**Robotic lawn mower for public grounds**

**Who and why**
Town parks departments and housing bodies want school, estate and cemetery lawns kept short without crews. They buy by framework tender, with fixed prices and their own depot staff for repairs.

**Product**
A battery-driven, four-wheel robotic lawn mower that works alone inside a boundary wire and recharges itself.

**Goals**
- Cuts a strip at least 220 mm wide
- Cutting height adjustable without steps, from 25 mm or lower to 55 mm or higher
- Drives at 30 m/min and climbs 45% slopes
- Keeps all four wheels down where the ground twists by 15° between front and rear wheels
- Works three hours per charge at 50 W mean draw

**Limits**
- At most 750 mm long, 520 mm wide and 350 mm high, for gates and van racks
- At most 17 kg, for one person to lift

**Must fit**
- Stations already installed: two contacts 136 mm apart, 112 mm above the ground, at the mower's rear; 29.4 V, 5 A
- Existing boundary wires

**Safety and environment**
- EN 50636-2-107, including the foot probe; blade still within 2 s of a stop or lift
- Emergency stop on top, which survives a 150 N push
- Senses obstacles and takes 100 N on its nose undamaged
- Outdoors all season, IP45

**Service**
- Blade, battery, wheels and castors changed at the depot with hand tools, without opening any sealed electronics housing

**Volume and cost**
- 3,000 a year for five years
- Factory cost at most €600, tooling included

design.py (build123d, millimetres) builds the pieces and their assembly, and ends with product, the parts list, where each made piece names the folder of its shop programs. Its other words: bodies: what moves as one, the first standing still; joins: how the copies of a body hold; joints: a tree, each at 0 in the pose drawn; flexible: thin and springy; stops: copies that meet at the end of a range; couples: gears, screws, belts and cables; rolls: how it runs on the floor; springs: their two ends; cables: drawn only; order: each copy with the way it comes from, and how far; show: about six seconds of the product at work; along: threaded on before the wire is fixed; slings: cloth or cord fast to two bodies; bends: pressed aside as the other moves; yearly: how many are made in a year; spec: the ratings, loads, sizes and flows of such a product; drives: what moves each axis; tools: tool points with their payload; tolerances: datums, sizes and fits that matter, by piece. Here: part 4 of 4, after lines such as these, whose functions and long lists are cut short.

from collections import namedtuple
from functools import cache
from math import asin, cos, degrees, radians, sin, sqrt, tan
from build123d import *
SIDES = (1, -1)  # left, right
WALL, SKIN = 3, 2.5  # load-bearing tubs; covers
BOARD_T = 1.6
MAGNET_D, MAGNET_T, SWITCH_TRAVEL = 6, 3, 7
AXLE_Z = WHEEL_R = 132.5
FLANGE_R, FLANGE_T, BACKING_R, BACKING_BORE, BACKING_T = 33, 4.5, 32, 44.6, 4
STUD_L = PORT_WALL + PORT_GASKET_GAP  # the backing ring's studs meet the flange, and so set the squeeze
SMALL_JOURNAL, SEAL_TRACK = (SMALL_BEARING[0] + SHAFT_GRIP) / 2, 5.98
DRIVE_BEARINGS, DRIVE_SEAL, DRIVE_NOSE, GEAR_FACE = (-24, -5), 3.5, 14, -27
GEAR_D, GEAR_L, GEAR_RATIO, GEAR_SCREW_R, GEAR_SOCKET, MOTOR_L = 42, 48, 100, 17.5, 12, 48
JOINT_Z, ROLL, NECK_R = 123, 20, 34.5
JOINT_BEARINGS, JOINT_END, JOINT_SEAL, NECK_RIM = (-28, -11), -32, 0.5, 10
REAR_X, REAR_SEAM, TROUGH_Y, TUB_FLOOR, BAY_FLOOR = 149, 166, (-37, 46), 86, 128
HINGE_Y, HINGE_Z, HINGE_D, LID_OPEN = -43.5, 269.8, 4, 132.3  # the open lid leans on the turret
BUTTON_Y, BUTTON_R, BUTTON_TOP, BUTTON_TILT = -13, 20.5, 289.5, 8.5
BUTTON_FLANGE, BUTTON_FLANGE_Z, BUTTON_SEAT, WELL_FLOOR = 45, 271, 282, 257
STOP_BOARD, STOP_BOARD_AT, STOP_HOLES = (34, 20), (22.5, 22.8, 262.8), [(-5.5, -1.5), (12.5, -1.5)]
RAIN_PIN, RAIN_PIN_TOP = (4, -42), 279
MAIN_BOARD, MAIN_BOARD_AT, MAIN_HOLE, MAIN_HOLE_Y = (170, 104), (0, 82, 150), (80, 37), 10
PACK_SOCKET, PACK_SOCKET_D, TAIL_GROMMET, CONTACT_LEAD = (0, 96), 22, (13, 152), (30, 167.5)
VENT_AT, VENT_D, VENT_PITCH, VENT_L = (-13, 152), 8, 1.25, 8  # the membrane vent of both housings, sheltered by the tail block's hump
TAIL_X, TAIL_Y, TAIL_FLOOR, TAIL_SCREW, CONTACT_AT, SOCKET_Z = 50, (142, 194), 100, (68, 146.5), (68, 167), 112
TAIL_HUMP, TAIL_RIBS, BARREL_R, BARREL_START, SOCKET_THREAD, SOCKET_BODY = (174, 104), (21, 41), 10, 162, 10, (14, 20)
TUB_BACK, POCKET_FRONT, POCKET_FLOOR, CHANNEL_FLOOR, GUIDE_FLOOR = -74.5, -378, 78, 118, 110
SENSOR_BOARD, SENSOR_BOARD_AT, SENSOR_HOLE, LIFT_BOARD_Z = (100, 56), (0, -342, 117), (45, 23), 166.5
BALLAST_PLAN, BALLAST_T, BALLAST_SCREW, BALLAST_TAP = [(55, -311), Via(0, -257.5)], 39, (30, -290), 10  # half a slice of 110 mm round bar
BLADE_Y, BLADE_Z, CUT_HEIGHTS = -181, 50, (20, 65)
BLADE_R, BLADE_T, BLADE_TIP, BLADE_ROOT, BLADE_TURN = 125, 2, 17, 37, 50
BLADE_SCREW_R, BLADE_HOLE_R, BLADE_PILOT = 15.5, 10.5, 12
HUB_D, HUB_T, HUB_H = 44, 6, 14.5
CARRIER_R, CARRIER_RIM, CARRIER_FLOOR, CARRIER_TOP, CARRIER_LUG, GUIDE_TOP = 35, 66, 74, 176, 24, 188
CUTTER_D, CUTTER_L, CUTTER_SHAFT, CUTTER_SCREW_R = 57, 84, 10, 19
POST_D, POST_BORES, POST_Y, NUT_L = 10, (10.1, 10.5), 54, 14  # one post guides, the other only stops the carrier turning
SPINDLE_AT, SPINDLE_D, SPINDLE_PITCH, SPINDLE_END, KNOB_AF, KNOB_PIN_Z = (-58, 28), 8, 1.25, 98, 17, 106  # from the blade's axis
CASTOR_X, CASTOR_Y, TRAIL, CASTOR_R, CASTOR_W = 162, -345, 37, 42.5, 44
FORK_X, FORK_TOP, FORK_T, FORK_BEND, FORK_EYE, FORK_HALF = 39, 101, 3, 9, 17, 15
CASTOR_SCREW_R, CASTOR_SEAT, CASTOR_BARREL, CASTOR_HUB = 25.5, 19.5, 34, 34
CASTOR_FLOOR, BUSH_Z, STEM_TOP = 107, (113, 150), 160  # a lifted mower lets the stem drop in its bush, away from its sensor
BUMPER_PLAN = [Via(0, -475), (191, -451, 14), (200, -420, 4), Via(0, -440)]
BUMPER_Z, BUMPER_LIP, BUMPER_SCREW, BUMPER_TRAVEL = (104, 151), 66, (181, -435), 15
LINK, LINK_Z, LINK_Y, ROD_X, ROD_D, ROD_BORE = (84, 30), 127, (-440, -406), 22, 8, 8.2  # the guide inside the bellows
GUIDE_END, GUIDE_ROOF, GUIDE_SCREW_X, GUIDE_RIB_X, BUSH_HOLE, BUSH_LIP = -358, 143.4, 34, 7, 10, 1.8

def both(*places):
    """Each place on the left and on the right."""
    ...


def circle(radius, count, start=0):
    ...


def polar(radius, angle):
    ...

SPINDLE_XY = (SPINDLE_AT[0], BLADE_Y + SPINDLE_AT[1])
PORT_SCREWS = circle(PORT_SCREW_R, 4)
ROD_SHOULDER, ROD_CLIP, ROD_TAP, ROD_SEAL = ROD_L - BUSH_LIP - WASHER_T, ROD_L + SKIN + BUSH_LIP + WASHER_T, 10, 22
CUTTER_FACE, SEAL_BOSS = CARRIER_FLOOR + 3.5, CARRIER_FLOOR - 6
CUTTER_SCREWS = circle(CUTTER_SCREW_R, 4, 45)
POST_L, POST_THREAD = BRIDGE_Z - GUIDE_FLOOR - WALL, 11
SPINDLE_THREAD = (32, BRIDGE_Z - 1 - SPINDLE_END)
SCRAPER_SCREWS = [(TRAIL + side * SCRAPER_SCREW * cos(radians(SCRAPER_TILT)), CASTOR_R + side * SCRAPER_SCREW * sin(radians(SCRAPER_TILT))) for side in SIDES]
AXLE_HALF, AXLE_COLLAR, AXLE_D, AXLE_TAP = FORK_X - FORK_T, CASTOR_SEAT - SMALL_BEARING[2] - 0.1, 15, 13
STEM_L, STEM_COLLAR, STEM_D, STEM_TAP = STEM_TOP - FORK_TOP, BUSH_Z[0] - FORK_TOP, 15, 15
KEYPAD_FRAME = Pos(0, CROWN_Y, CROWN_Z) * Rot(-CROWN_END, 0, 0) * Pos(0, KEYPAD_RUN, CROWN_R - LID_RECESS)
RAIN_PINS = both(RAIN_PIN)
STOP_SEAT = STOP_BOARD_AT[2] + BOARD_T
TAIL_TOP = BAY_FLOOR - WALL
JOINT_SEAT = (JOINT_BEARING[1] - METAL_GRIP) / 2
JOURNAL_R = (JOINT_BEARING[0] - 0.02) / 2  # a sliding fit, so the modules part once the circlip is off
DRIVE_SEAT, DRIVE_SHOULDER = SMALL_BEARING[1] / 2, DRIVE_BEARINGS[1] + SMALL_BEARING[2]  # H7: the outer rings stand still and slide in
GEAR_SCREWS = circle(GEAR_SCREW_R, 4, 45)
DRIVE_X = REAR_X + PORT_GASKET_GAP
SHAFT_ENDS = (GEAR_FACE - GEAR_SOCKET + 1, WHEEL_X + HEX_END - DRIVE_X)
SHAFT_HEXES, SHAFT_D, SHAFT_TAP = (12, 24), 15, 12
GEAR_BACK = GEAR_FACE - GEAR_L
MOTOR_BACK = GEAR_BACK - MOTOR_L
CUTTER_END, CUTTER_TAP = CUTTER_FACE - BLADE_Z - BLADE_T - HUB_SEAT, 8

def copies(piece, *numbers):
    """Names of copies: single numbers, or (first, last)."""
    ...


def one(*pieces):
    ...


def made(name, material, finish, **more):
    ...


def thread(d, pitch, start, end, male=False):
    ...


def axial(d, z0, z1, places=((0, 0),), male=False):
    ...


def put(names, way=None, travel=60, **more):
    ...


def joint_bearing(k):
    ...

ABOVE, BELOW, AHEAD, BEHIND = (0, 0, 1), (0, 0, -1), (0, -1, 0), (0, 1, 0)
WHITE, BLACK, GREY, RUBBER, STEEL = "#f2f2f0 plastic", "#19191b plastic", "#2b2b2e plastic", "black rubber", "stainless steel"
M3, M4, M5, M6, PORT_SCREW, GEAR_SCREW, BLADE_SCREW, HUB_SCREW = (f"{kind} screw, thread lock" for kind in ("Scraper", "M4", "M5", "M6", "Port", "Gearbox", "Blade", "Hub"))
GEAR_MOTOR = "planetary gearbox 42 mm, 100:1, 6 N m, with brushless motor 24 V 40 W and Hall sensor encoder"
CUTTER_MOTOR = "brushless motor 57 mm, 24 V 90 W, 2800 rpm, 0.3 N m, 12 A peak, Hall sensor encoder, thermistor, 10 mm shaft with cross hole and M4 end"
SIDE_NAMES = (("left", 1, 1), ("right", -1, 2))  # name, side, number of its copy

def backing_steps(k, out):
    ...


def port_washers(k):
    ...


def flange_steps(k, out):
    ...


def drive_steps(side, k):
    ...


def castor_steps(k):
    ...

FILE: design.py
def assembly_order():
    (left_drive, left_wheel), (right_drive, right_wheel) = (drive_steps(side, k) for _, side, k in SIDE_NAMES)
    (left_head, left_leg), (right_head, right_leg) = (castor_steps(k) for k in (1, 2))
    joint = [put("Joint housing-1"), put(joint_bearing(1), AHEAD), put("Joint spacer-1", AHEAD), put(joint_bearing(2), AHEAD), put("Bore circlip-1", AHEAD, 30), put("Joint seal-1", AHEAD, 30)]
    link = [put("Bumper guide-1"), put("Bumper buffer-1", AHEAD, 10)]
    for k in (1, 2):
        rod = [put(f"Bumper rod-{k}"), put(f"Shaft O-ring-{1 + k}", BEHIND, 30), put(f"Stop washer-{k}", BEHIND, 10), put(f"Rod magnet-{k}", BEHIND, 10), put(f"{M4}-{6 + k}", BEHIND, 20)]
        link += [{"group": f"bumper rod {k}", "steps": rod}, put(f"@bumper rod {k}", BEHIND, 100)]
    bumper = [put("Bumper-1"), put(copies("Rod bush", 1, 2), BEHIND, 10)]
    cutter = [put("Motor carrier-1"), put("Height screw-1", BELOW, 70), put("Shaft O-ring-1", BELOW, 20), put(one("Blade motor stator", "Blade motor rotor"), ABOVE, 130),
              put(copies("M4 sealing washer", (25, 28)), BELOW, 10), put(copies(M4, (3, 6)), BELOW, 20), put("Blade seal-1", BELOW, 30), put("Hub pin-1", (*polar(1, BLADE_TURN), 0), 20)]
    hood = [put("Hood-1"), put("Front cover-1", BELOW, 80), put(one("Turret cap", "Badge plate"), ABOVE, 20)]
    front = [put("Front tub-1"), *left_head, *right_head, put(copies("Board screw", (13, 16)), ABOVE, 20),
             put("Guide gasket-1", AHEAD, 20), {"group": "bumper link", "steps": link}, put("@bumper link", AHEAD), put(copies("Cover screw", 23, 24), BEHIND, 25),
             put("Sensor board-1", path=[[0, 21, 0], [0, 0, 70]]), put(copies("Board screw", (9, 12)), ABOVE, 70),
             put("Ballast-1", ABOVE, 70), put(copies("M5 sealing washer", 3, 4), BELOW, 10), put(copies(M5, 7, 8), BELOW, 20),
             put(copies("Guide post", 1, 2), ABOVE, 70), put(copies("M5 sealing washer", 1, 2), BELOW, 10), put(copies(M5, 3, 4), BELOW, 20), {"group": "cutting unit", "steps": cutter}, put("@cutting unit", ABOVE, 160),
             put("Height clip-1", (1, 0, 0), 8), put("Guide bridge-1", ABOVE, 20), put([*copies(M5, 5, 6), *copies("Case screw", 15, 16)], ABOVE, 20), put("Height knob-1", BELOW, 20), put("Knob pin-1", (-1, 0, 0), 25),
             put("Carrier boot-1", BELOW, 70), put(one("Upper boot tie", "Lower boot tie"), in_place="tied"), *backing_steps(4, BEHIND),
             put("Front gasket-1", ABOVE, 70), {"group": "front cover", "steps": hood}, put("@front cover", ABOVE, 70),
             put(one("Left skirt", "Right skirt"), BELOW, 110), put([*copies("Case screw", 17, 18), *copies("Cover screw", (17, 22))], BELOW, 30), put("Deck-1", BELOW, 110), put(copies("Cover screw", (9, 16)), BELOW, 30),
             put("Joint spigot-1", BEHIND, 20), *flange_steps(4, BEHIND), put("Joint sleeve-1", BEHIND, 90),
             put(copies("Bumper spring", 1, 2), AHEAD), put(copies("Bush washer", 1, 2), AHEAD, 20), put("Bumper bellows-1", AHEAD),
             {"group": "bumper", "steps": bumper}, put("@bumper", AHEAD, 30), put(copies("Bush washer", 3, 4), path=[[0, -6, 0], [0, 0, -35]]), put(copies("Rod clip", 1, 2), BELOW, 30),
             put(one("Left bumper arm", "Right bumper arm"), BELOW, 50), put(copies("Stop washer", 3, 4), BELOW, 10), put(copies("Case screw", 11, 12), BELOW, 20), put("Bumper lip-1", BELOW, 20), put(copies("Cover screw", 25, 26), BELOW, 30),
             *left_leg, *right_leg]
    cover = [put("Rear cover-1"), put(copies("Rain pin", 1, 2), ABOVE, 30), put("Keypad-1", ABOVE, 20), put(copies("Magnet", 4, 5), ABOVE, 10),
             {"group": "lid", "steps": [put("Keypad lid-1"), put(copies("Magnet", 6, 7), BELOW, 10)]}, put("@lid", ABOVE, 30), put("Button spring-1", ABOVE, 40),
             {"group": "stop button", "steps": [put("Stop button-1"), put("Magnet-1", BELOW, 10)]}, put("@stop button", ABOVE, 40), put("Stop bezel-1", ABOVE, 30),
             put(copies("M3 sealing washer", 1, 2), BELOW, 10), put(copies("Board screw", 3, 4), BELOW, 20), put("Stop board-1", BELOW, 20), put(copies("Board screw", 1, 2), BELOW, 20)]
    tail = [put("Tail block-1"), put("Winter socket-1", path=[[0, -6.5, 0], [0, 0, 30]]), put("Socket nut-1", BEHIND, 12), put("Socket cap-1", BEHIND, 10), put(copies("Charging contact", 1, 2), BELOW, 30), put(copies(M4, 1, 2), BELOW, 30), put(copies("Contact nut", 1, 2), ABOVE, 10)]
    battery = [put("Battery case-1"), put("Battery pack-1", ABOVE), put("Battery lid-1", ABOVE, 20), put("Battery gasket-1", ABOVE, 10)]
    return [put("Rear tub-1"), {"group": "joint housing", "steps": joint}, *backing_steps(3, AHEAD), put("@joint housing", AHEAD), *flange_steps(3, AHEAD),
            {"group": "front module", "steps": front}, put("@front module", AHEAD, 80), put("Spigot circlip-1", BEHIND, 10), *left_drive, *right_drive,
            put("Tail grommet-1", ABOVE, 10), put("Vent nut-1", ABOVE, 15), put("Membrane vent-1", BELOW, 20), put("Battery socket-1", BELOW, 20), put("Battery socket nut-1", ABOVE, 15), put("Heat sink-1", ABOVE, 110), put(copies("Case screw", 13, 14), ABOVE, 20), put("Thermal pad-1", ABOVE, 20), put("Main board-1", ABOVE, 110), put(copies("Board screw", (5, 8)), ABOVE, 20), put("Rear gasket-1", ABOVE, 100),
            {"group": "rear cover", "steps": cover}, put("@rear cover", ABOVE, 140), put(copies("M4 sealing washer", (1, 8)), BELOW, 130), put(copies("Cover screw", (1, 8)), BELOW, 130),
            {"group": "tail", "steps": tail}, put("@tail", BELOW, 20), put(copies("Case screw", 5, 6), BELOW, 30), put(one("Left comb", "Right comb"), BELOW, 30), put(copies("Case screw", (7, 10)), BELOW, 30),
            *left_wheel, *right_wheel, put("Blade hub-1", BELOW, 20), put(one(HUB_SCREW), BELOW, 20), put("Blade-1", BELOW, 10), put(copies(BLADE_SCREW, (1, 4)), BELOW, 20),
            {"group": "battery", "steps": battery}, put("@battery", BELOW, 60), put(copies("Case screw", (1, 4)), BELOW, 60)]


def hinge(name, on, at, axis, **more):
    return {"name": name, "type": "hinge", "on": on, "moves": name, "at": list(at), "axis": list(axis), **more}


def slide(name, on, at, axis, travel, **more):
    return {"name": name, "type": "slide", "on": on, "moves": name, "at": list(at), "axis": list(axis), "range": list(travel), **more}


HEIGHT_RANGE = [height - BLADE_Z for height in CUT_HEIGHTS]
HEIGHT_RATIO = -SPINDLE_PITCH / 360
bodies = {
    "rear module": ["Rear tub-1"],
    "front module": [*one("Front tub", "Ballast", "Front gasket", "Front cover", "Hood", "Turret cap", "Badge plate", "Deck", "Left skirt", "Right skirt", "Sensor board", "Carrier boot", "Guide bridge", "Joint spigot", "Spigot circlip", "Bumper guide", "Bumper bellows",
                          "Guide gasket", "Bumper buffer", "Joint sleeve", "Upper boot tie"), "Port gasket-4", *copies("M5 sealing washer", (1, 4)), *copies("Stop washer", 3, 4),
                     *copies("Joint bearing inner ring", 1, 2), "Backing ring-4", *port_washers(4), *copies(PORT_SCREW, (13, 16)), *copies("Cover screw", (9, 24)), *copies("Board screw", (9, 20)), *copies("Hall board", 1, 2),
                     *copies("Guide post", 1, 2), *copies(M5, (3, 8)), *copies("Stem bush", 1, 2), *copies("Bumper spring", 1, 2), *copies("Case screw", 11, 12, (15, 18))],
    "cutting height": [*one("Motor carrier", "Blade motor stator", "Blade seal", "Lower boot tie"), *copies(M4, (3, 6)), *copies("M4 sealing washer", (25, 28))],
    "height knob": one("Height screw", "Shaft O-ring", "Height clip", "Height knob", "Knob pin"),
    "blade": [*one("Blade motor rotor", "Blade hub", "Hub pin", HUB_SCREW, "Blade"), *copies(BLADE_SCREW, (1, 4))],
    "bumper": [*one("Bumper", "Bumper lip", "Left bumper arm", "Right bumper arm"), *[name for piece in ("Bumper rod", "Rod bush", "Rod clip", "Stop washer", "Rod magnet") for name in copies(piece, 1, 2)],
               *copies("Bush washer", (1, 4)), *copies("Shaft O-ring", 2, 3), *copies(M4, 7, 8), *copies("Cover screw", 25, 26)],
    "keypad lid": ["Keypad lid-1", *copies("Magnet", 6, 7)],
    "stop button": one("Stop button", "Magnet"),
}
joints = [
    hinge("front module", "rear module", (0, TROUGH_Y[0], JOINT_Z), BEHIND, range=[-ROLL, ROLL], holds_by="load", lifted=True),  # uneven ground turns it with all wheels down; on a level floor it must be lifted
    hinge("height knob", "front module", (*SPINDLE_XY, GUIDE_FLOOR), ABOVE, range=sorted(travel / HEIGHT_RATIO for travel in HEIGHT_RANGE)),
    slide("cutting height", "front module", (0, BLADE_Y, CARRIER_TOP), ABOVE, HEIGHT_RANGE),
    hinge("blade", "cutting height", (0, BLADE_Y, BLADE_Z), ABOVE),
    slide("bumper", "front module", (0, LINK_Y[1], LINK_Z), BEHIND, (0, BUMPER_TRAVEL)),  # a blow on a corner also swings it a few degrees in its bushes, and pushes in one rod only
    hinge("keypad lid", "rear module", (0, HINGE_Y, HINGE_Z), (1, 0, 0), range=[0, LID_OPEN], holds_by="hand"),  # two pairs of magnets keep it shut, and its weight keeps it open
    slide("stop button", "rear module", (0, BUTTON_Y, BUTTON_FLANGE_Z), BELOW, (0, SWITCH_TRAVEL)),
]
stops = [{"joint": joint, "at": at, "between": one(*pair)} for joint, at, pair in (
    ("front module", -ROLL, ("Joint spigot", "Joint housing")), ("front module", ROLL, ("Joint spigot", "Joint housing")),
    ("cutting height", HEIGHT_RANGE[0], ("Motor carrier", "Front tub")), ("cutting height", HEIGHT_RANGE[1], ("Motor carrier", "Guide bridge")),
    ("bumper", 0, ("Stop washer", "Bumper guide")), ("bumper", BUMPER_TRAVEL, ("Bush washer", "Bumper guide")),
    ("keypad lid", 0, ("Keypad lid", "Rear cover")), ("keypad lid", LID_OPEN, ("Keypad lid", "Hood")),
    ("stop button", 0, ("Stop button", "Stop bezel")), ("stop button", SWITCH_TRAVEL, ("Stop button", "Rear cover")))]
couples = [{"follows": "cutting height", "drive": "height knob", "ratio": HEIGHT_RATIO, "between": one("Motor carrier", "Height screw")}]
drives = [{"joint": "blade", "by": one("Blade motor stator", "Blade motor rotor"), "rated": 0.3, "peak": 0.55, "speed": 2800 * 6}]
joins = [[f"{a}-1", f"{b}-1", how] for a, b, how in (
    ("Hood", "Front cover", "glue"), ("Turret cap", "Hood", "glue"), ("Badge plate", "Hood", "glue"), ("Keypad", "Rear cover", "glue"), ("Thermal pad", "Heat sink", "glue"), ("Battery pack", "Battery case", "glue"), ("Battery lid", "Battery pack", "glue"),
    ("Rear gasket", "Rear cover", "glue"), ("Bumper buffer", "Bumper guide", "press"), ("Battery gasket", "Battery case", "glue"), ("Magnet", "Stop button", "glue"), ("Joint sleeve", "Joint spigot", "glue"),
    ("Upper boot tie", "Carrier boot", "clamp"), ("Carrier boot", "Front tub", "press"), ("Bumper bellows", "Bumper guide", "press"),
    ("Socket cap", "Winter socket", "press"), ("Hub pin", "Blade motor rotor", "press"), ("Blade seal", "Motor carrier", "press"), ("Joint seal", "Joint housing", "press"), ("Knob pin", "Height screw", "press"))]
joins += [[f"Port gasket-{k}", f"Backing ring-{k}", "press"] for k in range(1, 5)]

for name, side, k in SIDE_NAMES:
    a, b, x = 2 * k - 1, 2 * k, side * CASTOR_X
    bodies |= {
        f"{name} wheel": [*[f"{piece}-{k}" for piece in ("Rim", "Wheel shaft", "Wheel gearbox output", "Wheel washer", M5, "Hub cap")], *copies("Tread", a, b), *copies("Rim ring", a, b), *copies("Ring screw", (16 * k - 15, 16 * k)), *copies("Bearing inner ring", a, b)],
        f"{name} rotor": [f"Wheel motor rotor-{k}"],
        f"{name} fork": [*[f"{piece}-{k}" for piece in ("Castor stem", "Stem circlip", "Castor fork", "Castor axle")], f"Magnet-{1 + k}", *copies(M6, k, 2 + a, 2 + b), *copies("Scraper", a, b), *copies(M3, (4 * k - 3, 4 * k)), *copies("Bearing inner ring", 4 + a, 4 + b)],
        f"{name} castor": [f"Castor tyre-{k}", *copies("Castor disc", a, b), *copies("Castor screw", (4 * k - 3, 4 * k)), *copies("Bearing outer ring", 4 + a, 4 + b)],
    }
    joints += [hinge(f"{name} wheel", "rear module", (side * DRIVE_X, 0, AXLE_Z), (1, 0, 0)), hinge(f"{name} rotor", "rear module", (side * (DRIVE_X + GEAR_BACK), 0, AXLE_Z), (1, 0, 0)),
               slide(f"{name} fork", "front module", (x, CASTOR_Y, BUSH_Z[0]), BELOW, (0, SWITCH_TRAVEL), holds_by="load", lifted=True) | {"type": "turn-slide"},
               hinge(f"{name} castor", f"{name} fork", (x, CASTOR_Y + TRAIL, CASTOR_R), (1, 0, 0))]
    stops += [{"joint": f"{name} fork.slide", "at": at, "between": [f"{piece}-{k}", f"Stem bush-{k}"]} for at, piece in ((0, "Castor stem"), (SWITCH_TRAVEL, "Stem circlip"))]
    couples += [{"follows": f"{name} rotor", "drive": f"{name} wheel", "ratio": GEAR_RATIO, "between": [f"Wheel motor rotor-{k}", f"Wheel gearbox output-{k}"], "unit": True}]
    drives += [{"joint": f"{name} wheel", "by": [f"Wheel motor stator-{k}", f"Wheel motor rotor-{k}"], "rated": 6, "peak": 15, "speed": 36 * 6}]
    joins += [[f"Hub cap-{k}", f"Rim-{k}", "press"], [f"Drive seal-{k}", f"Drive housing-{k}", "press"], [f"Rain pin-{k}", "Rear cover-1", "glue"], [f"Magnet-{1 + k}", f"Castor stem-{k}", "glue"],
              [f"Magnet-{3 + k}", "Rear cover-1", "glue"], [f"Magnet-{5 + k}", "Keypad lid-1", "glue"], [f"Joint bearing outer ring-{k}", "Joint housing-1", "press"]]
    for n in (a, b):
        joins += [[f"Bearing inner ring-{n}", f"Wheel shaft-{k}", "press"], [f"Bearing outer ring-{4 + n}", f"Castor disc-{n}", "press"], [f"Bearing inner ring-{4 + n}", f"Castor axle-{k}", "press"]]

# Where the plugs stand on each board, from its middle
MAIN_PLUGS = {"left motor": (56, -25), "blade motor": (24.5, -37), "blade sensors": (-22, -30), "right motor": (-48, -25), "battery": (-63, 45), "pack data": (-46, 46), "charge": (-22, 45),
              "keypad": (4, 46), "stop": (30, 46), "rain": (45, 46), "front": (62, 46)}
SENSOR_PLUGS = {"bus": (0, 21), "left lift": (28, 21), "right lift": (-28, 21)}
HALL_PLUG, STOP_PLUG = (-8, 5), (3.5, 6)


def cable(d, *through, finish="black rubber"):
    return {"d": d, "finish": finish, "through": [[body, list(at), list(way)] for body, at, way in through]}


def to_plug(body, board_at, plug, rise=22):
    """The last run of a cable, down into its plug."""
    x, y, z = board_at[0] + plug[0], board_at[1] + plug[1], board_at[2] + BOARD_T
    return [(body, (x, y, z + rise), BELOW), (body, (x, y, z + 1), BELOW)]


def from_plug(*place):
    return [(body, at, ABOVE) for body, at, _ in reversed(to_plug(*place))]


def to_main(plug):
    return to_plug(REAR, MAIN_BOARD_AT, MAIN_PLUGS[plug])


def through_joint(x, z):
    return [(FRONT, (x, y, JOINT_Z + z), BEHIND) for y in (TUB_BACK - 6, TROUGH_Y[0], 0)]


def from_cutter(x, z):
    """A lead of the blade motor, with its loop for the cutting height, as far as the rear tub."""
    return [("cutting height", (x, BLADE_Y, CUTTER_FACE + CUTTER_L), ABOVE), ("cutting height", (x + 2, BLADE_Y + 2, 200), ABOVE), (FRONT, (x + 16, -150, 246), (0.3, 1, 0)), (FRONT, (x + 20, -112, 205), BELOW),
            (FRONT, (x + 8, -108, 150), BELOW), *through_joint(x, z)]


REAR, FRONT = "rear module", "front module"
# Rails: VBAT, 25.9 V (29.4 V full), 8.3 A rated and 17 A peak, from the 30 A battery socket on 2.5 mm2 leads through an XT60 plug and a 20 A blade fuse in a holder; 5 V, 0.5 A, from the step-down converter; 3.3 V, 0.3 A, from its regulator.
# The keypad's power key or the charger starts the converter; the controller holds it on, and lets go when it reads that key again. A coin cell keeps the clock.
# Each wheel motor: a three-phase bridge (8 A peak), commutated by the controller from the Hall signals, 2 A rated and limited to 4.5 A; three phases of 0.75 mm2 and five Hall leads in one 6 mm cable, which leaves the motor's back and so passes the port. No holding brakes: the bridges short the windings, 6 A at most.
# Blade motor: the third bridge, 4.3 A rated and limited to 8 A, through the blade relay; through the roll joint run a 5.5 mm cable with three phases of 1 mm2 and a 3.5 mm cable for Halls and thermistor.
# The relay at rest parts the blade motor from its bridge and brakes it on two resistors: 12 A at first, and still in about 1.5 s. Its contacts are rated 16 A.
# Boundary coils, bump switches and both lift switches: the sensor board, on a 4.5 mm cable through the roll joint. Its plug and then the blade motor's two, 12 and 13 mm over corners at most, pass the 14 mm sleeve.
# Stop button: its switch opens and clears a latch, which drops the relay and shuts the wheels' high sides without the controller, until the start key is pressed. Lifting both castors drops the relay too, and so does the controller when the main board's tilt sensor reads over 30 degrees. Keypad and rain pins: controller inputs.
# Charging contacts and winter socket: 29.4 V, 5 A, through a 7 A fuse, a switch that the controller opens for a hot or frozen pack, and two blocking diodes, so the contacts are dead off the station.
# The leads of keypad, stop button and rain pins lie in loops, so that the cover can be lifted 140 mm while they are plugged in.
SOCKET_BACK = TAIL_Y[1] - SKIN - SOCKET_BODY[1]
KEYPAD_PLUG = (MAIN_PLUGS["keypad"][0], MAIN_BOARD_AT[1] + MAIN_BOARD[1] / 2, MAIN_BOARD_AT[2] + BOARD_T + 1.2)
cables = [
    *[cable(6, (REAR, (side * (DRIVE_X + MOTOR_BACK), 0, AXLE_Z + 14), (-side, 0, 0.4)), (REAR, (side * 13, -4, 170), ABOVE), (REAR, (side * 32, 14, 200), (side, 1, 0)), (REAR, (side * 48, 44, 198), (0.3 * side, 1, 0)), *to_main(f"{name} motor")) for name, side, _ in SIDE_NAMES],
    cable(5.5, *from_cutter(3.3, 1), (REAR, (4, 20, 146), ABOVE), (REAR, (2, 12, 196), ABOVE), (REAR, (12, 28, 218), (1, 1, 0)), *to_main("blade motor")),
    cable(3.5, *from_cutter(-2.4, 3.4), (REAR, (-2, 17, 146), ABOVE), (REAR, (-5, 12, 196), ABOVE), (REAR, (-13, 30, 212), (-0.5, 1, 0)), *to_main("blade sensors")),
    cable(4.5, *from_plug(FRONT, SENSOR_BOARD_AT, SENSOR_PLUGS["bus"]), (FRONT, (22, -285, 142), BEHIND), (FRONT, (46, -225, 134), BEHIND), (FRONT, (48, -160, 132), BEHIND), (FRONT, (20, -112, 126), (-1, 0.4, 0)), *through_joint(-2.6, -2.6),
          (REAR, (-8, 20, 150), ABOVE), (REAR, (-7, 28, 185), (0.2, 0.5, 1)), (REAR, (20, 70, 205), (0.5, 1, 0)), (REAR, (55, 108, 198), (0.3, 1, -0.4)), *to_main("front")),
    *[cable(3, *from_plug(FRONT, (side * CASTOR_X, CASTOR_Y, LIFT_BOARD_Z), HALL_PLUG, 9), (FRONT, (side * 120, -340, 184), (-side, 0, 0)), (FRONT, (side * 50, -326, 160), (-side, 0.2, -0.7)), *to_plug(FRONT, SENSOR_BOARD_AT, SENSOR_PLUGS[f"{name} lift"])) for name, side, _ in SIDE_NAMES],
    cable(6, (REAR, (*PACK_SOCKET, BAY_FLOOR + 10), (-1, 0.6, 0.1)), (REAR, (-22, 109, 139), (-1, 0.6, 0)), (REAR, (-50, 130, 139), (-0.3, 1, 0)), (REAR, (-54, 147, 160), ABOVE), (REAR, (-58, 140, 190), AHEAD), *to_main("battery"), finish="red plastic"),
    cable(2.5, (REAR, (*PACK_SOCKET, BAY_FLOOR + 10), (-0.4, 1, 0)), (REAR, (-36, 134, 140), (-0.4, 1, 0)), (REAR, (-42, 146, 160), ABOVE), (REAR, (-45, 138, 184), AHEAD), *to_main("pack data")),
    cable(4, (REAR, (0, SOCKET_BACK, SOCKET_Z), AHEAD), (REAR, (7, 159, 112), (0.6, -1, 0.2)), (REAR, (*TAIL_GROMMET, 124), ABOVE), (REAR, (*TAIL_GROMMET, 150), ABOVE), (REAR, (-8, 138, 192), (-1, -0.6, 0)), *to_main("charge")),
    *[cable(2.5, (REAR, (x, y, BAY_FLOOR + 3), (-side, 0.1, 0)), (REAR, (side * 42, CONTACT_LEAD[1], 134), (-side, 0, 0)), (REAR, (side * CONTACT_LEAD[0], CONTACT_LEAD[1], TAIL_TOP - 2), BELOW),
            (REAR, (side * 16, CONTACT_LEAD[1] - 3, SOCKET_Z), (-side, 0, 0)), (REAR, (side * 3, SOCKET_BACK, SOCKET_Z), (-0.5 * side, 1, 0))) for side, (x, y) in zip(SIDES, both(CONTACT_AT))],
    cable(3, (REAR, (STOP_BOARD_AT[0] + STOP_PLUG[0], STOP_BOARD_AT[1] + STOP_PLUG[1] + 3, STOP_SEAT + 2), BEHIND), (REAR, (30, 52, 250), BELOW), (REAR, (70, 0, 234), AHEAD), (REAR, (96, -16, 230), (1, 0, 0)), (REAR, (104, 30, 226), BEHIND),
          (REAR, (44, 104, 206), (-0.6, 1, -0.3)), *to_main("stop")),
    *[cable(1.5, (REAR, (x, y, RAIN_PIN_TOP - 24), BELOW), (REAR, (-40, y + 14 + x, 236), (-1, 0, 0)), (REAR, (-96 + x, 16, 230), BEHIND), (REAR, (-40, 62 + x, 228), (1, 0.3, 0)), (REAR, (40 + x / 2, 108, 200), (0.4, 1, -0.4)), *to_main("rain")) for x, y in RAIN_PINS],
    cable(0.5, (REAR, tuple(KEYPAD_FRAME.position), BELOW), (REAR, (0, 112, 208), AHEAD), (REAR, (0, 56, 240), AHEAD), (REAR, (0, 44, 226), BELOW), (REAR, (2, 70, 186), BEHIND), (REAR, (KEYPAD_PLUG[0], 132, 176), BEHIND),
          (REAR, (KEYPAD_PLUG[0], 144, 163), BELOW), (REAR, KEYPAD_PLUG, AHEAD), finish="grey plastic"),
]

product = {
    "name": "Articulated robotic lawn mower",
    "yearly": 3000,
    "pieces": {
        **made("Rear tub", "PP-GF30", BLACK), **made("Rear cover", "ASA", WHITE), **made("Keypad lid", "ASA", WHITE), **made("Stop bezel", "ASA", WHITE), **made("Stop button", "ASA", "#d01620 plastic"),
        **made("Battery case", "PC-ABS V0", BLACK), **made("Battery lid", "PC-ABS V0", BLACK), **made("Tail block", "PP-GF30", BLACK), **made("Left comb", "PP", BLACK), **made("Right comb", "PP", BLACK), **made("Charging contact", "stainless steel 304", STEEL),
        **made("Rear gasket", "foam", RUBBER), **made("Front gasket", "foam", RUBBER), **made("Battery gasket", "foam", RUBBER), **made("Guide gasket", "foam", RUBBER), **made("Port gasket", "rubber EPDM", RUBBER),
        **made("Main board", "FR4", "green"), **made("Sensor board", "FR4", "green"), **made("Hall board", "FR4", "green"), **made("Stop board", "FR4", "green"), **made("Heat sink", "aluminium 5052-H32", "aluminium"),
        **made("Backing ring", "aluminium A380", "aluminium", threads=axial(4, STUD_L, -BACKING_T, PORT_SCREWS)),
        **made("Drive housing", "aluminium A380", "aluminium"), **made("Wheel shaft", "stainless steel 303", STEEL, threads=axial(5, SHAFT_ENDS[1], SHAFT_ENDS[1] - SHAFT_TAP)),
        **made("Rim", "PA6-GF30", BLACK), **made("Tread", "rubber EPDM", "#151516 rubber"), **made("Rim ring", "PA6-GF30", GREY), **made("Hub cap", "TPU", GREY),
        **made("Joint housing", "aluminium A380", "aluminium"), **made("Joint spigot", "aluminium A380", "black paint"), **made("Joint spacer", "aluminium 6061-T6", "aluminium"),
        **made("Front tub", "PP-GF30", BLACK), **made("Ballast", "steel", "black paint", threads=axial(5, 0, BALLAST_TAP, both(BALLAST_SCREW))), **made("Front cover", "ASA", WHITE), **made("Hood", "ASA", WHITE), **made("Turret cap", "acrylic", "#4a4a4a plastic"), **made("Badge plate", "acrylic", "#b4b4b6 plastic"),
        **made("Deck", "PP", GREY), **made("Left skirt", "PP", BLACK), **made("Right skirt", "PP", BLACK),
        **made("Motor carrier", "aluminium A380", "black paint", threads=axial(SPINDLE_D, CARRIER_TOP, CARRIER_TOP - NUT_L, [SPINDLE_AT])), **made("Carrier boot", "rubber EPDM", RUBBER), **made("Guide bridge", "aluminium 5052-H32", "aluminium"),
        **made("Height knob", "aluminium 6061-T6", "aluminium"),
        **made("Guide post", "stainless steel 303", STEEL, threads=axial(5, 0, POST_THREAD) + axial(5, POST_L, POST_L - POST_THREAD)),
        **made("Height screw", "stainless steel 303", STEEL, threads=axial(SPINDLE_D, *SPINDLE_THREAD, male=True)),
        **made("Blade hub", "aluminium 6061-T6", "aluminium", threads=axial(5, 0, HUB_T, circle(BLADE_SCREW_R, 4, 45))),
        **made("Blade", "stainless steel 420", STEEL),
        **made("Castor fork", "stainless steel 304", STEEL, threads=[thread(3, 0.5, (side * FORK_X, *place), (side * AXLE_HALF, *place)) for side in SIDES for place in SCRAPER_SCREWS]),
        **made("Scraper", "stainless steel 304", STEEL), **made("Castor disc", "PA6-GF30", GREY), **made("Castor tyre", "rubber EPDM", RUBBER),
        **made("Castor axle", "stainless steel 303", STEEL, threads=axial(6, -AXLE_HALF, AXLE_TAP - AXLE_HALF) + axial(6, AXLE_HALF, AXLE_HALF - AXLE_TAP)),
        **made("Stem bush", "acetal (POM)", BLACK), **made("Castor stem", "stainless steel 303", STEEL, threads=axial(6, 0, STEM_TAP)),
        **made("Bumper", "PP", BLACK), **made("Bumper lip", "PP", BLACK), **made("Left bumper arm", "rubber EPDM", RUBBER), **made("Right bumper arm", "rubber EPDM", RUBBER),
        **made("Bumper bellows", "rubber EPDM", RUBBER), **made("Bumper guide", "acetal (POM)", BLACK),
        **made("Bumper rod", "stainless steel 303", STEEL, threads=axial(4, 0, ROD_TAP)),
        **made("Bumper spring", "stainless steel 304", STEEL), **made("Button spring", "stainless steel 304", STEEL),
        "Wheel gearbox": {"bought": GEAR_MOTOR, "material": "steel", "finish": "steel", "grams": 290, "threads": axial(3, GEAR_FACE, GEAR_FACE - 10.5, GEAR_SCREWS)},
        "Wheel gearbox output": {"bought": GEAR_MOTOR, "material": "steel", "finish": "steel", "grams": 170},
        "Wheel motor stator": {"bought": GEAR_MOTOR, "material": "steel", "finish": "black paint", "grams": 290},
        "Wheel motor rotor": {"bought": GEAR_MOTOR, "material": "steel", "finish": "steel", "grams": 90},
        "Blade motor stator": {"bought": CUTTER_MOTOR, "material": "steel", "finish": "black paint", "grams": 750, "threads": axial(4, 0, -8, CUTTER_SCREWS)},
        "Blade motor rotor": {"bought": CUTTER_MOTOR, "material": "steel", "finish": "steel", "grams": 300, "threads": axial(4, CUTTER_END, CUTTER_END - CUTTER_TAP)},
        "Battery pack": {"bought": "lithium-ion battery pack 25.9 V 7.0 Ah, 7S2P 18650, with protection board, thermistor, identity chip and keyed floating plug", "material": "plastic", "finish": "#2a5fb0 plastic", "grams": 780},
        "Battery socket": {"bought": "keyed blind-mate panel socket, 2 poles of 30 A and 2 for signals, M22 x 1 with a flat", "material": "PA6", "finish": BLACK, "grams": 9, "threads": [thread(PACK_SOCKET_D, 1, (0, 0, 9), (0, 0, 1), True)]},
        "Battery socket nut": {"bought": "panel nut M22 x 1", "material": "PA6", "finish": BLACK, "grams": 1, "threads": [thread(PACK_SOCKET_D, 1, (0, 0, 0), (0, 0, 4))]},
        "Keypad": {"bought": "membrane keypad with LEDs, 130 x 46, self-adhesive, with a flat tail 320 long, 12 ways at 1 mm", "material": "PET", "finish": "#3c3c40 plastic", "grams": 9},
        "Thermal pad": {"bought": "self-adhesive thermal gap pad of soft putty, 140 x 30 x 2.5, 3 W/mK", "material": "silicone", "finish": "#8a8f98 rubber", "grams": 27.5},
        "Winter socket": {"bought": "sealed DC socket 5.5 x 2.1, IP67, 7 A, M10 x 0.75, overmoulded with its leads", "material": "PA6", "finish": BLACK, "grams": 8, "threads": [thread(SOCKET_THREAD, 0.75, (0, 0, 3.5), (0, 0, -2), True)]},
        "Socket nut": {"bought": "panel nut M10 x 0.75", "material": "PA6", "finish": BLACK, "grams": 1, "threads": [thread(SOCKET_THREAD, 0.75, (0, 0, 0), (0, 0, 2.5))]},
        "Bumper buffer": {"bought": "cylindrical rubber buffer 20 x 25, 70 Shore A", "material": "rubber NR", "finish": RUBBER, "grams": 9},
        "Socket cap": {"bought": "dust cap for a 5.5 mm socket", "material": "rubber EPDM", "finish": RUBBER, "grams": 1},
        "Tail grommet": {"bought": "rubber grommet 10 x 4 for a 3 mm wall", "material": "rubber EPDM", "finish": RUBBER, "grams": 1},
        "Membrane vent": {"bought": "screw-in pressure vent M8 x 1.25 with ePTFE membrane and sealing ring, IP67, 1 l/min at 70 mbar", "material": "PA6", "finish": BLACK, "grams": 1,
                          "threads": [thread(VENT_D, VENT_PITCH, (0, 0, VENT_L), (0, 0, 1), True)]},
        "Vent nut": {"bought": "ISO4035 M8", "finish": STEEL},
        "Rod bush": {"bought": "rubber grommet 10 x 6 for a 2.5 mm wall", "material": "rubber EPDM", "finish": RUBBER, "grams": 1},
        "Rod magnet": {"bought": "ring magnet 12 x 4 x 3, magnetised along, neodymium", "material": "neodymium magnet", "finish": "nickel", "grams": 2.3},
        **{name: {"bought": f"large washer ISO7093 {size}, A2", "material": "stainless steel 304", "finish": STEEL} for name, size in (("Stop washer", "M4, 12 x 1"), ("Bush washer", "M6, 18 x 1.6"))},
        "M3 sealing washer": {"bought": "flat sealing ring 3.2 x 6 x 1, soft aluminium", "material": "aluminium 1050-H14", "finish": "aluminium"},
        **{f"{name} sealing washer": {"bought": f"bonded seal {name}, {size} x 1, stainless steel with nitrile lip", "material": "stainless steel 304", "finish": STEEL} for name, size in (("M4", "4.5 x 7"), ("M5", "5.7 x 9"))},
        "Joint sleeve": {"bought": "polyamide tube 16 x 1", "material": "PA12", "finish": BLACK, "grams": 4},
        **{f"{end} boot tie": {"bought": "stainless steel cable tie 4.6 x 300", "material": "stainless steel 304", "finish": STEEL, "flexible": True, "grams": 3} for end in ("Upper", "Lower")},
        **{f"{name} {ring} ring": {"bought": f"sealed ball bearing {size}", "material": "bearing steel 100Cr6", "finish": "steel", "grams": grams}
           for name, size in (("Bearing", "6001-2RS C3, 12 x 28 x 8"), ("Joint bearing", "6805-2RS, 25 x 37 x 7")) for ring, grams in (("inner", 9), ("outer", 13))},
        **{name: {"bought": f"rotary shaft seal {size} x 7, type A, nbr", "material": "rubber", "finish": RUBBER, "grams": grams} for name, size, grams in (("Drive seal", "12 x 22", 4), ("Blade seal", "10 x 22", 5), ("Joint seal", "28 x 40", 9))},
        **{name: {"bought": kind, "material": "stainless spring steel 301", "finish": STEEL, "flexible": True} for name, kind in (("Bore circlip", "bore circlip DIN 472 37 x 1.5"), ("Spigot circlip", "shaft circlip DIN 471 25 x 1.2"), ("Stem circlip", "shaft circlip DIN 471 12 x 1"))},
        "Height clip": {"bought": "DIN6799 6"}, "Rod clip": {"bought": "DIN6799 5", "finish": STEEL}, "Hub pin": {"bought": "ISO2338 3x16", "finish": STEEL}, "Knob pin": {"bought": "ISO2338 3x16", "finish": STEEL}, "Rain pin": {"bought": "ISO2338 3x24", "finish": STEEL},
        "Magnet": {"bought": "MAGNET 6x3"}, "Shaft O-ring": {"bought": "ORING 6.5x1"},
        **{name: {"bought": size, "finish": STEEL} for name, size in (
            ("Cover screw", "TAPPING 4.2x19"), ("Case screw", "TAPPING 4.2x13"), ("Board screw", "TAPPING 2.9x9.5"), (PORT_SCREW, "ISO4762 M4x14"), (GEAR_SCREW, "ISO4762 M3x40"), (M3, "ISO7380 M3x6"),
            (M4, "ISO7380 M4x10"), (M5, "ISO7380 M5x12"), (M6, "ISO7380 M6x16"), (HUB_SCREW, "ISO7380 M4x10"), ("Contact nut", "ISO4032 M4"), (BLADE_SCREW, "ISO7380 M5x8"), ("Wheel washer", "ISO7089 M5"))},
        **{name: {"bought": f"countersunk thread-forming screw for plastics {d} x {length}, A2", "material": "stainless steel 304", "finish": STEEL, "threads": [thread(d, -0.45 * d, (0, 0, -d / 2), (0, 0, -length), True)]}
           for name, d, length in (("Ring screw", 4, 20), ("Castor screw", 3.5, 35))},
    },
    "bodies": bodies, "joints": joints, "stops": stops, "couples": couples, "drives": drives, "joins": joins, "cables": cables,
    "springs": [{"copy": "Button spring-1", "from": [REAR, [0, BUTTON_Y, WELL_FLOOR]], "to": ["stop button", [0, BUTTON_Y, BUTTON_SEAT]]},
                *[{"copy": f"Bumper spring-{k}", "from": [FRONT, [side * ROD_X, LINK_Y[1], LINK_Z]], "to": ["bumper", [side * ROD_X, GUIDE_END - ROD_SHOULDER, LINK_Z]]} for _, side, k in SIDE_NAMES]],
    # These four are rubber mouldings that are fast to two bodies and fold between them
    "slings": [["Carrier boot-1", FRONT, "cutting height"], ["Bumper bellows-1", FRONT, "bumper"], ["Left bumper arm-1", "bumper", FRONT], ["Right bumper arm-1", "bumper", FRONT]],
    "bends": [one("Bumper buffer", "Bumper")],
    "rolls": {"along": list(AHEAD), "wheels": [[f"{name} {wheel}", tyre] for name, _, k in SIDE_NAMES for wheel, tyre in (("wheel", f"Tread-{2 * k - 1}"), ("castor", f"Castor tyre-{k}"))]},
    "tools": [{"on": "Blade-1", "at": [0, BLADE_Y, BLADE_Z], "payload_kg": 0}],
    "order": assembly_order(),
    "show": [{"move": {"keypad lid": 100, "height knob": 4320}, "seconds": 1}, {"move": {"keypad lid": 0}, "seconds": 0.5},
             {"move": {"roll": 500, "blade": 1800}, "seconds": 2, "steady": True}, {"move": {"bumper": BUMPER_TRAVEL, "blade": 2160}, "seconds": 0.4},
             {"move": {"bumper": 0, "left fork.turn": 180, "right fork.turn": 180, "blade": 2700}, "seconds": 0.6}, {"move": {"roll": 200, "blade": 3780}, "seconds": 1.2},
             {"move": {"front module": 12}, "seconds": 0.4}, {"move": {"front module": -12}, "seconds": 0.6}, {"move": {"front module": 0, "stop button": SWITCH_TRAVEL}, "seconds": 0.4}],
    "tolerances": {
        "Wheel shaft": {"features": [{"at": [SMALL_JOURNAL, 0, z + 4], "size": "js6"} for z in DRIVE_BEARINGS]},
        "Castor axle": {"features": [{"at": [SMALL_JOURNAL, 0, side * (CASTOR_SEAT - 4)], "size": "js6"} for side in SIDES]},
        "Drive housing": {"features": [{"at": [DRIVE_SEAT, 0, DRIVE_BEARINGS[1]], "size": "H7"}]},
        "Joint housing": {"features": [{"at": [JOINT_SEAT, 0, JOINT_BEARINGS[1]], "size": "JS7"}]},
        "Joint spigot": {"features": [{"at": [JOURNAL_R, 0, JOINT_BEARINGS[1]], "size": "js7"}]},
    },
    "spec": {"size": [464, None, 300], "grams": 16750, "volts": 25.9, "watts": 50, "run_hours": 3, "ip": 45, "use": "outdoor",
             "loads": [{"on": "Bumper-1", "newtons": 100, "way": list(BEHIND), "at": [0, BUMPER_PLAN[0].y, LINK_Z]}, {"joint": "stop button", "newtons": 150},
                       {"joint": "front module", "newton_metres": 12}, {"joint": "left wheel", "newton_metres": 15}]},
}
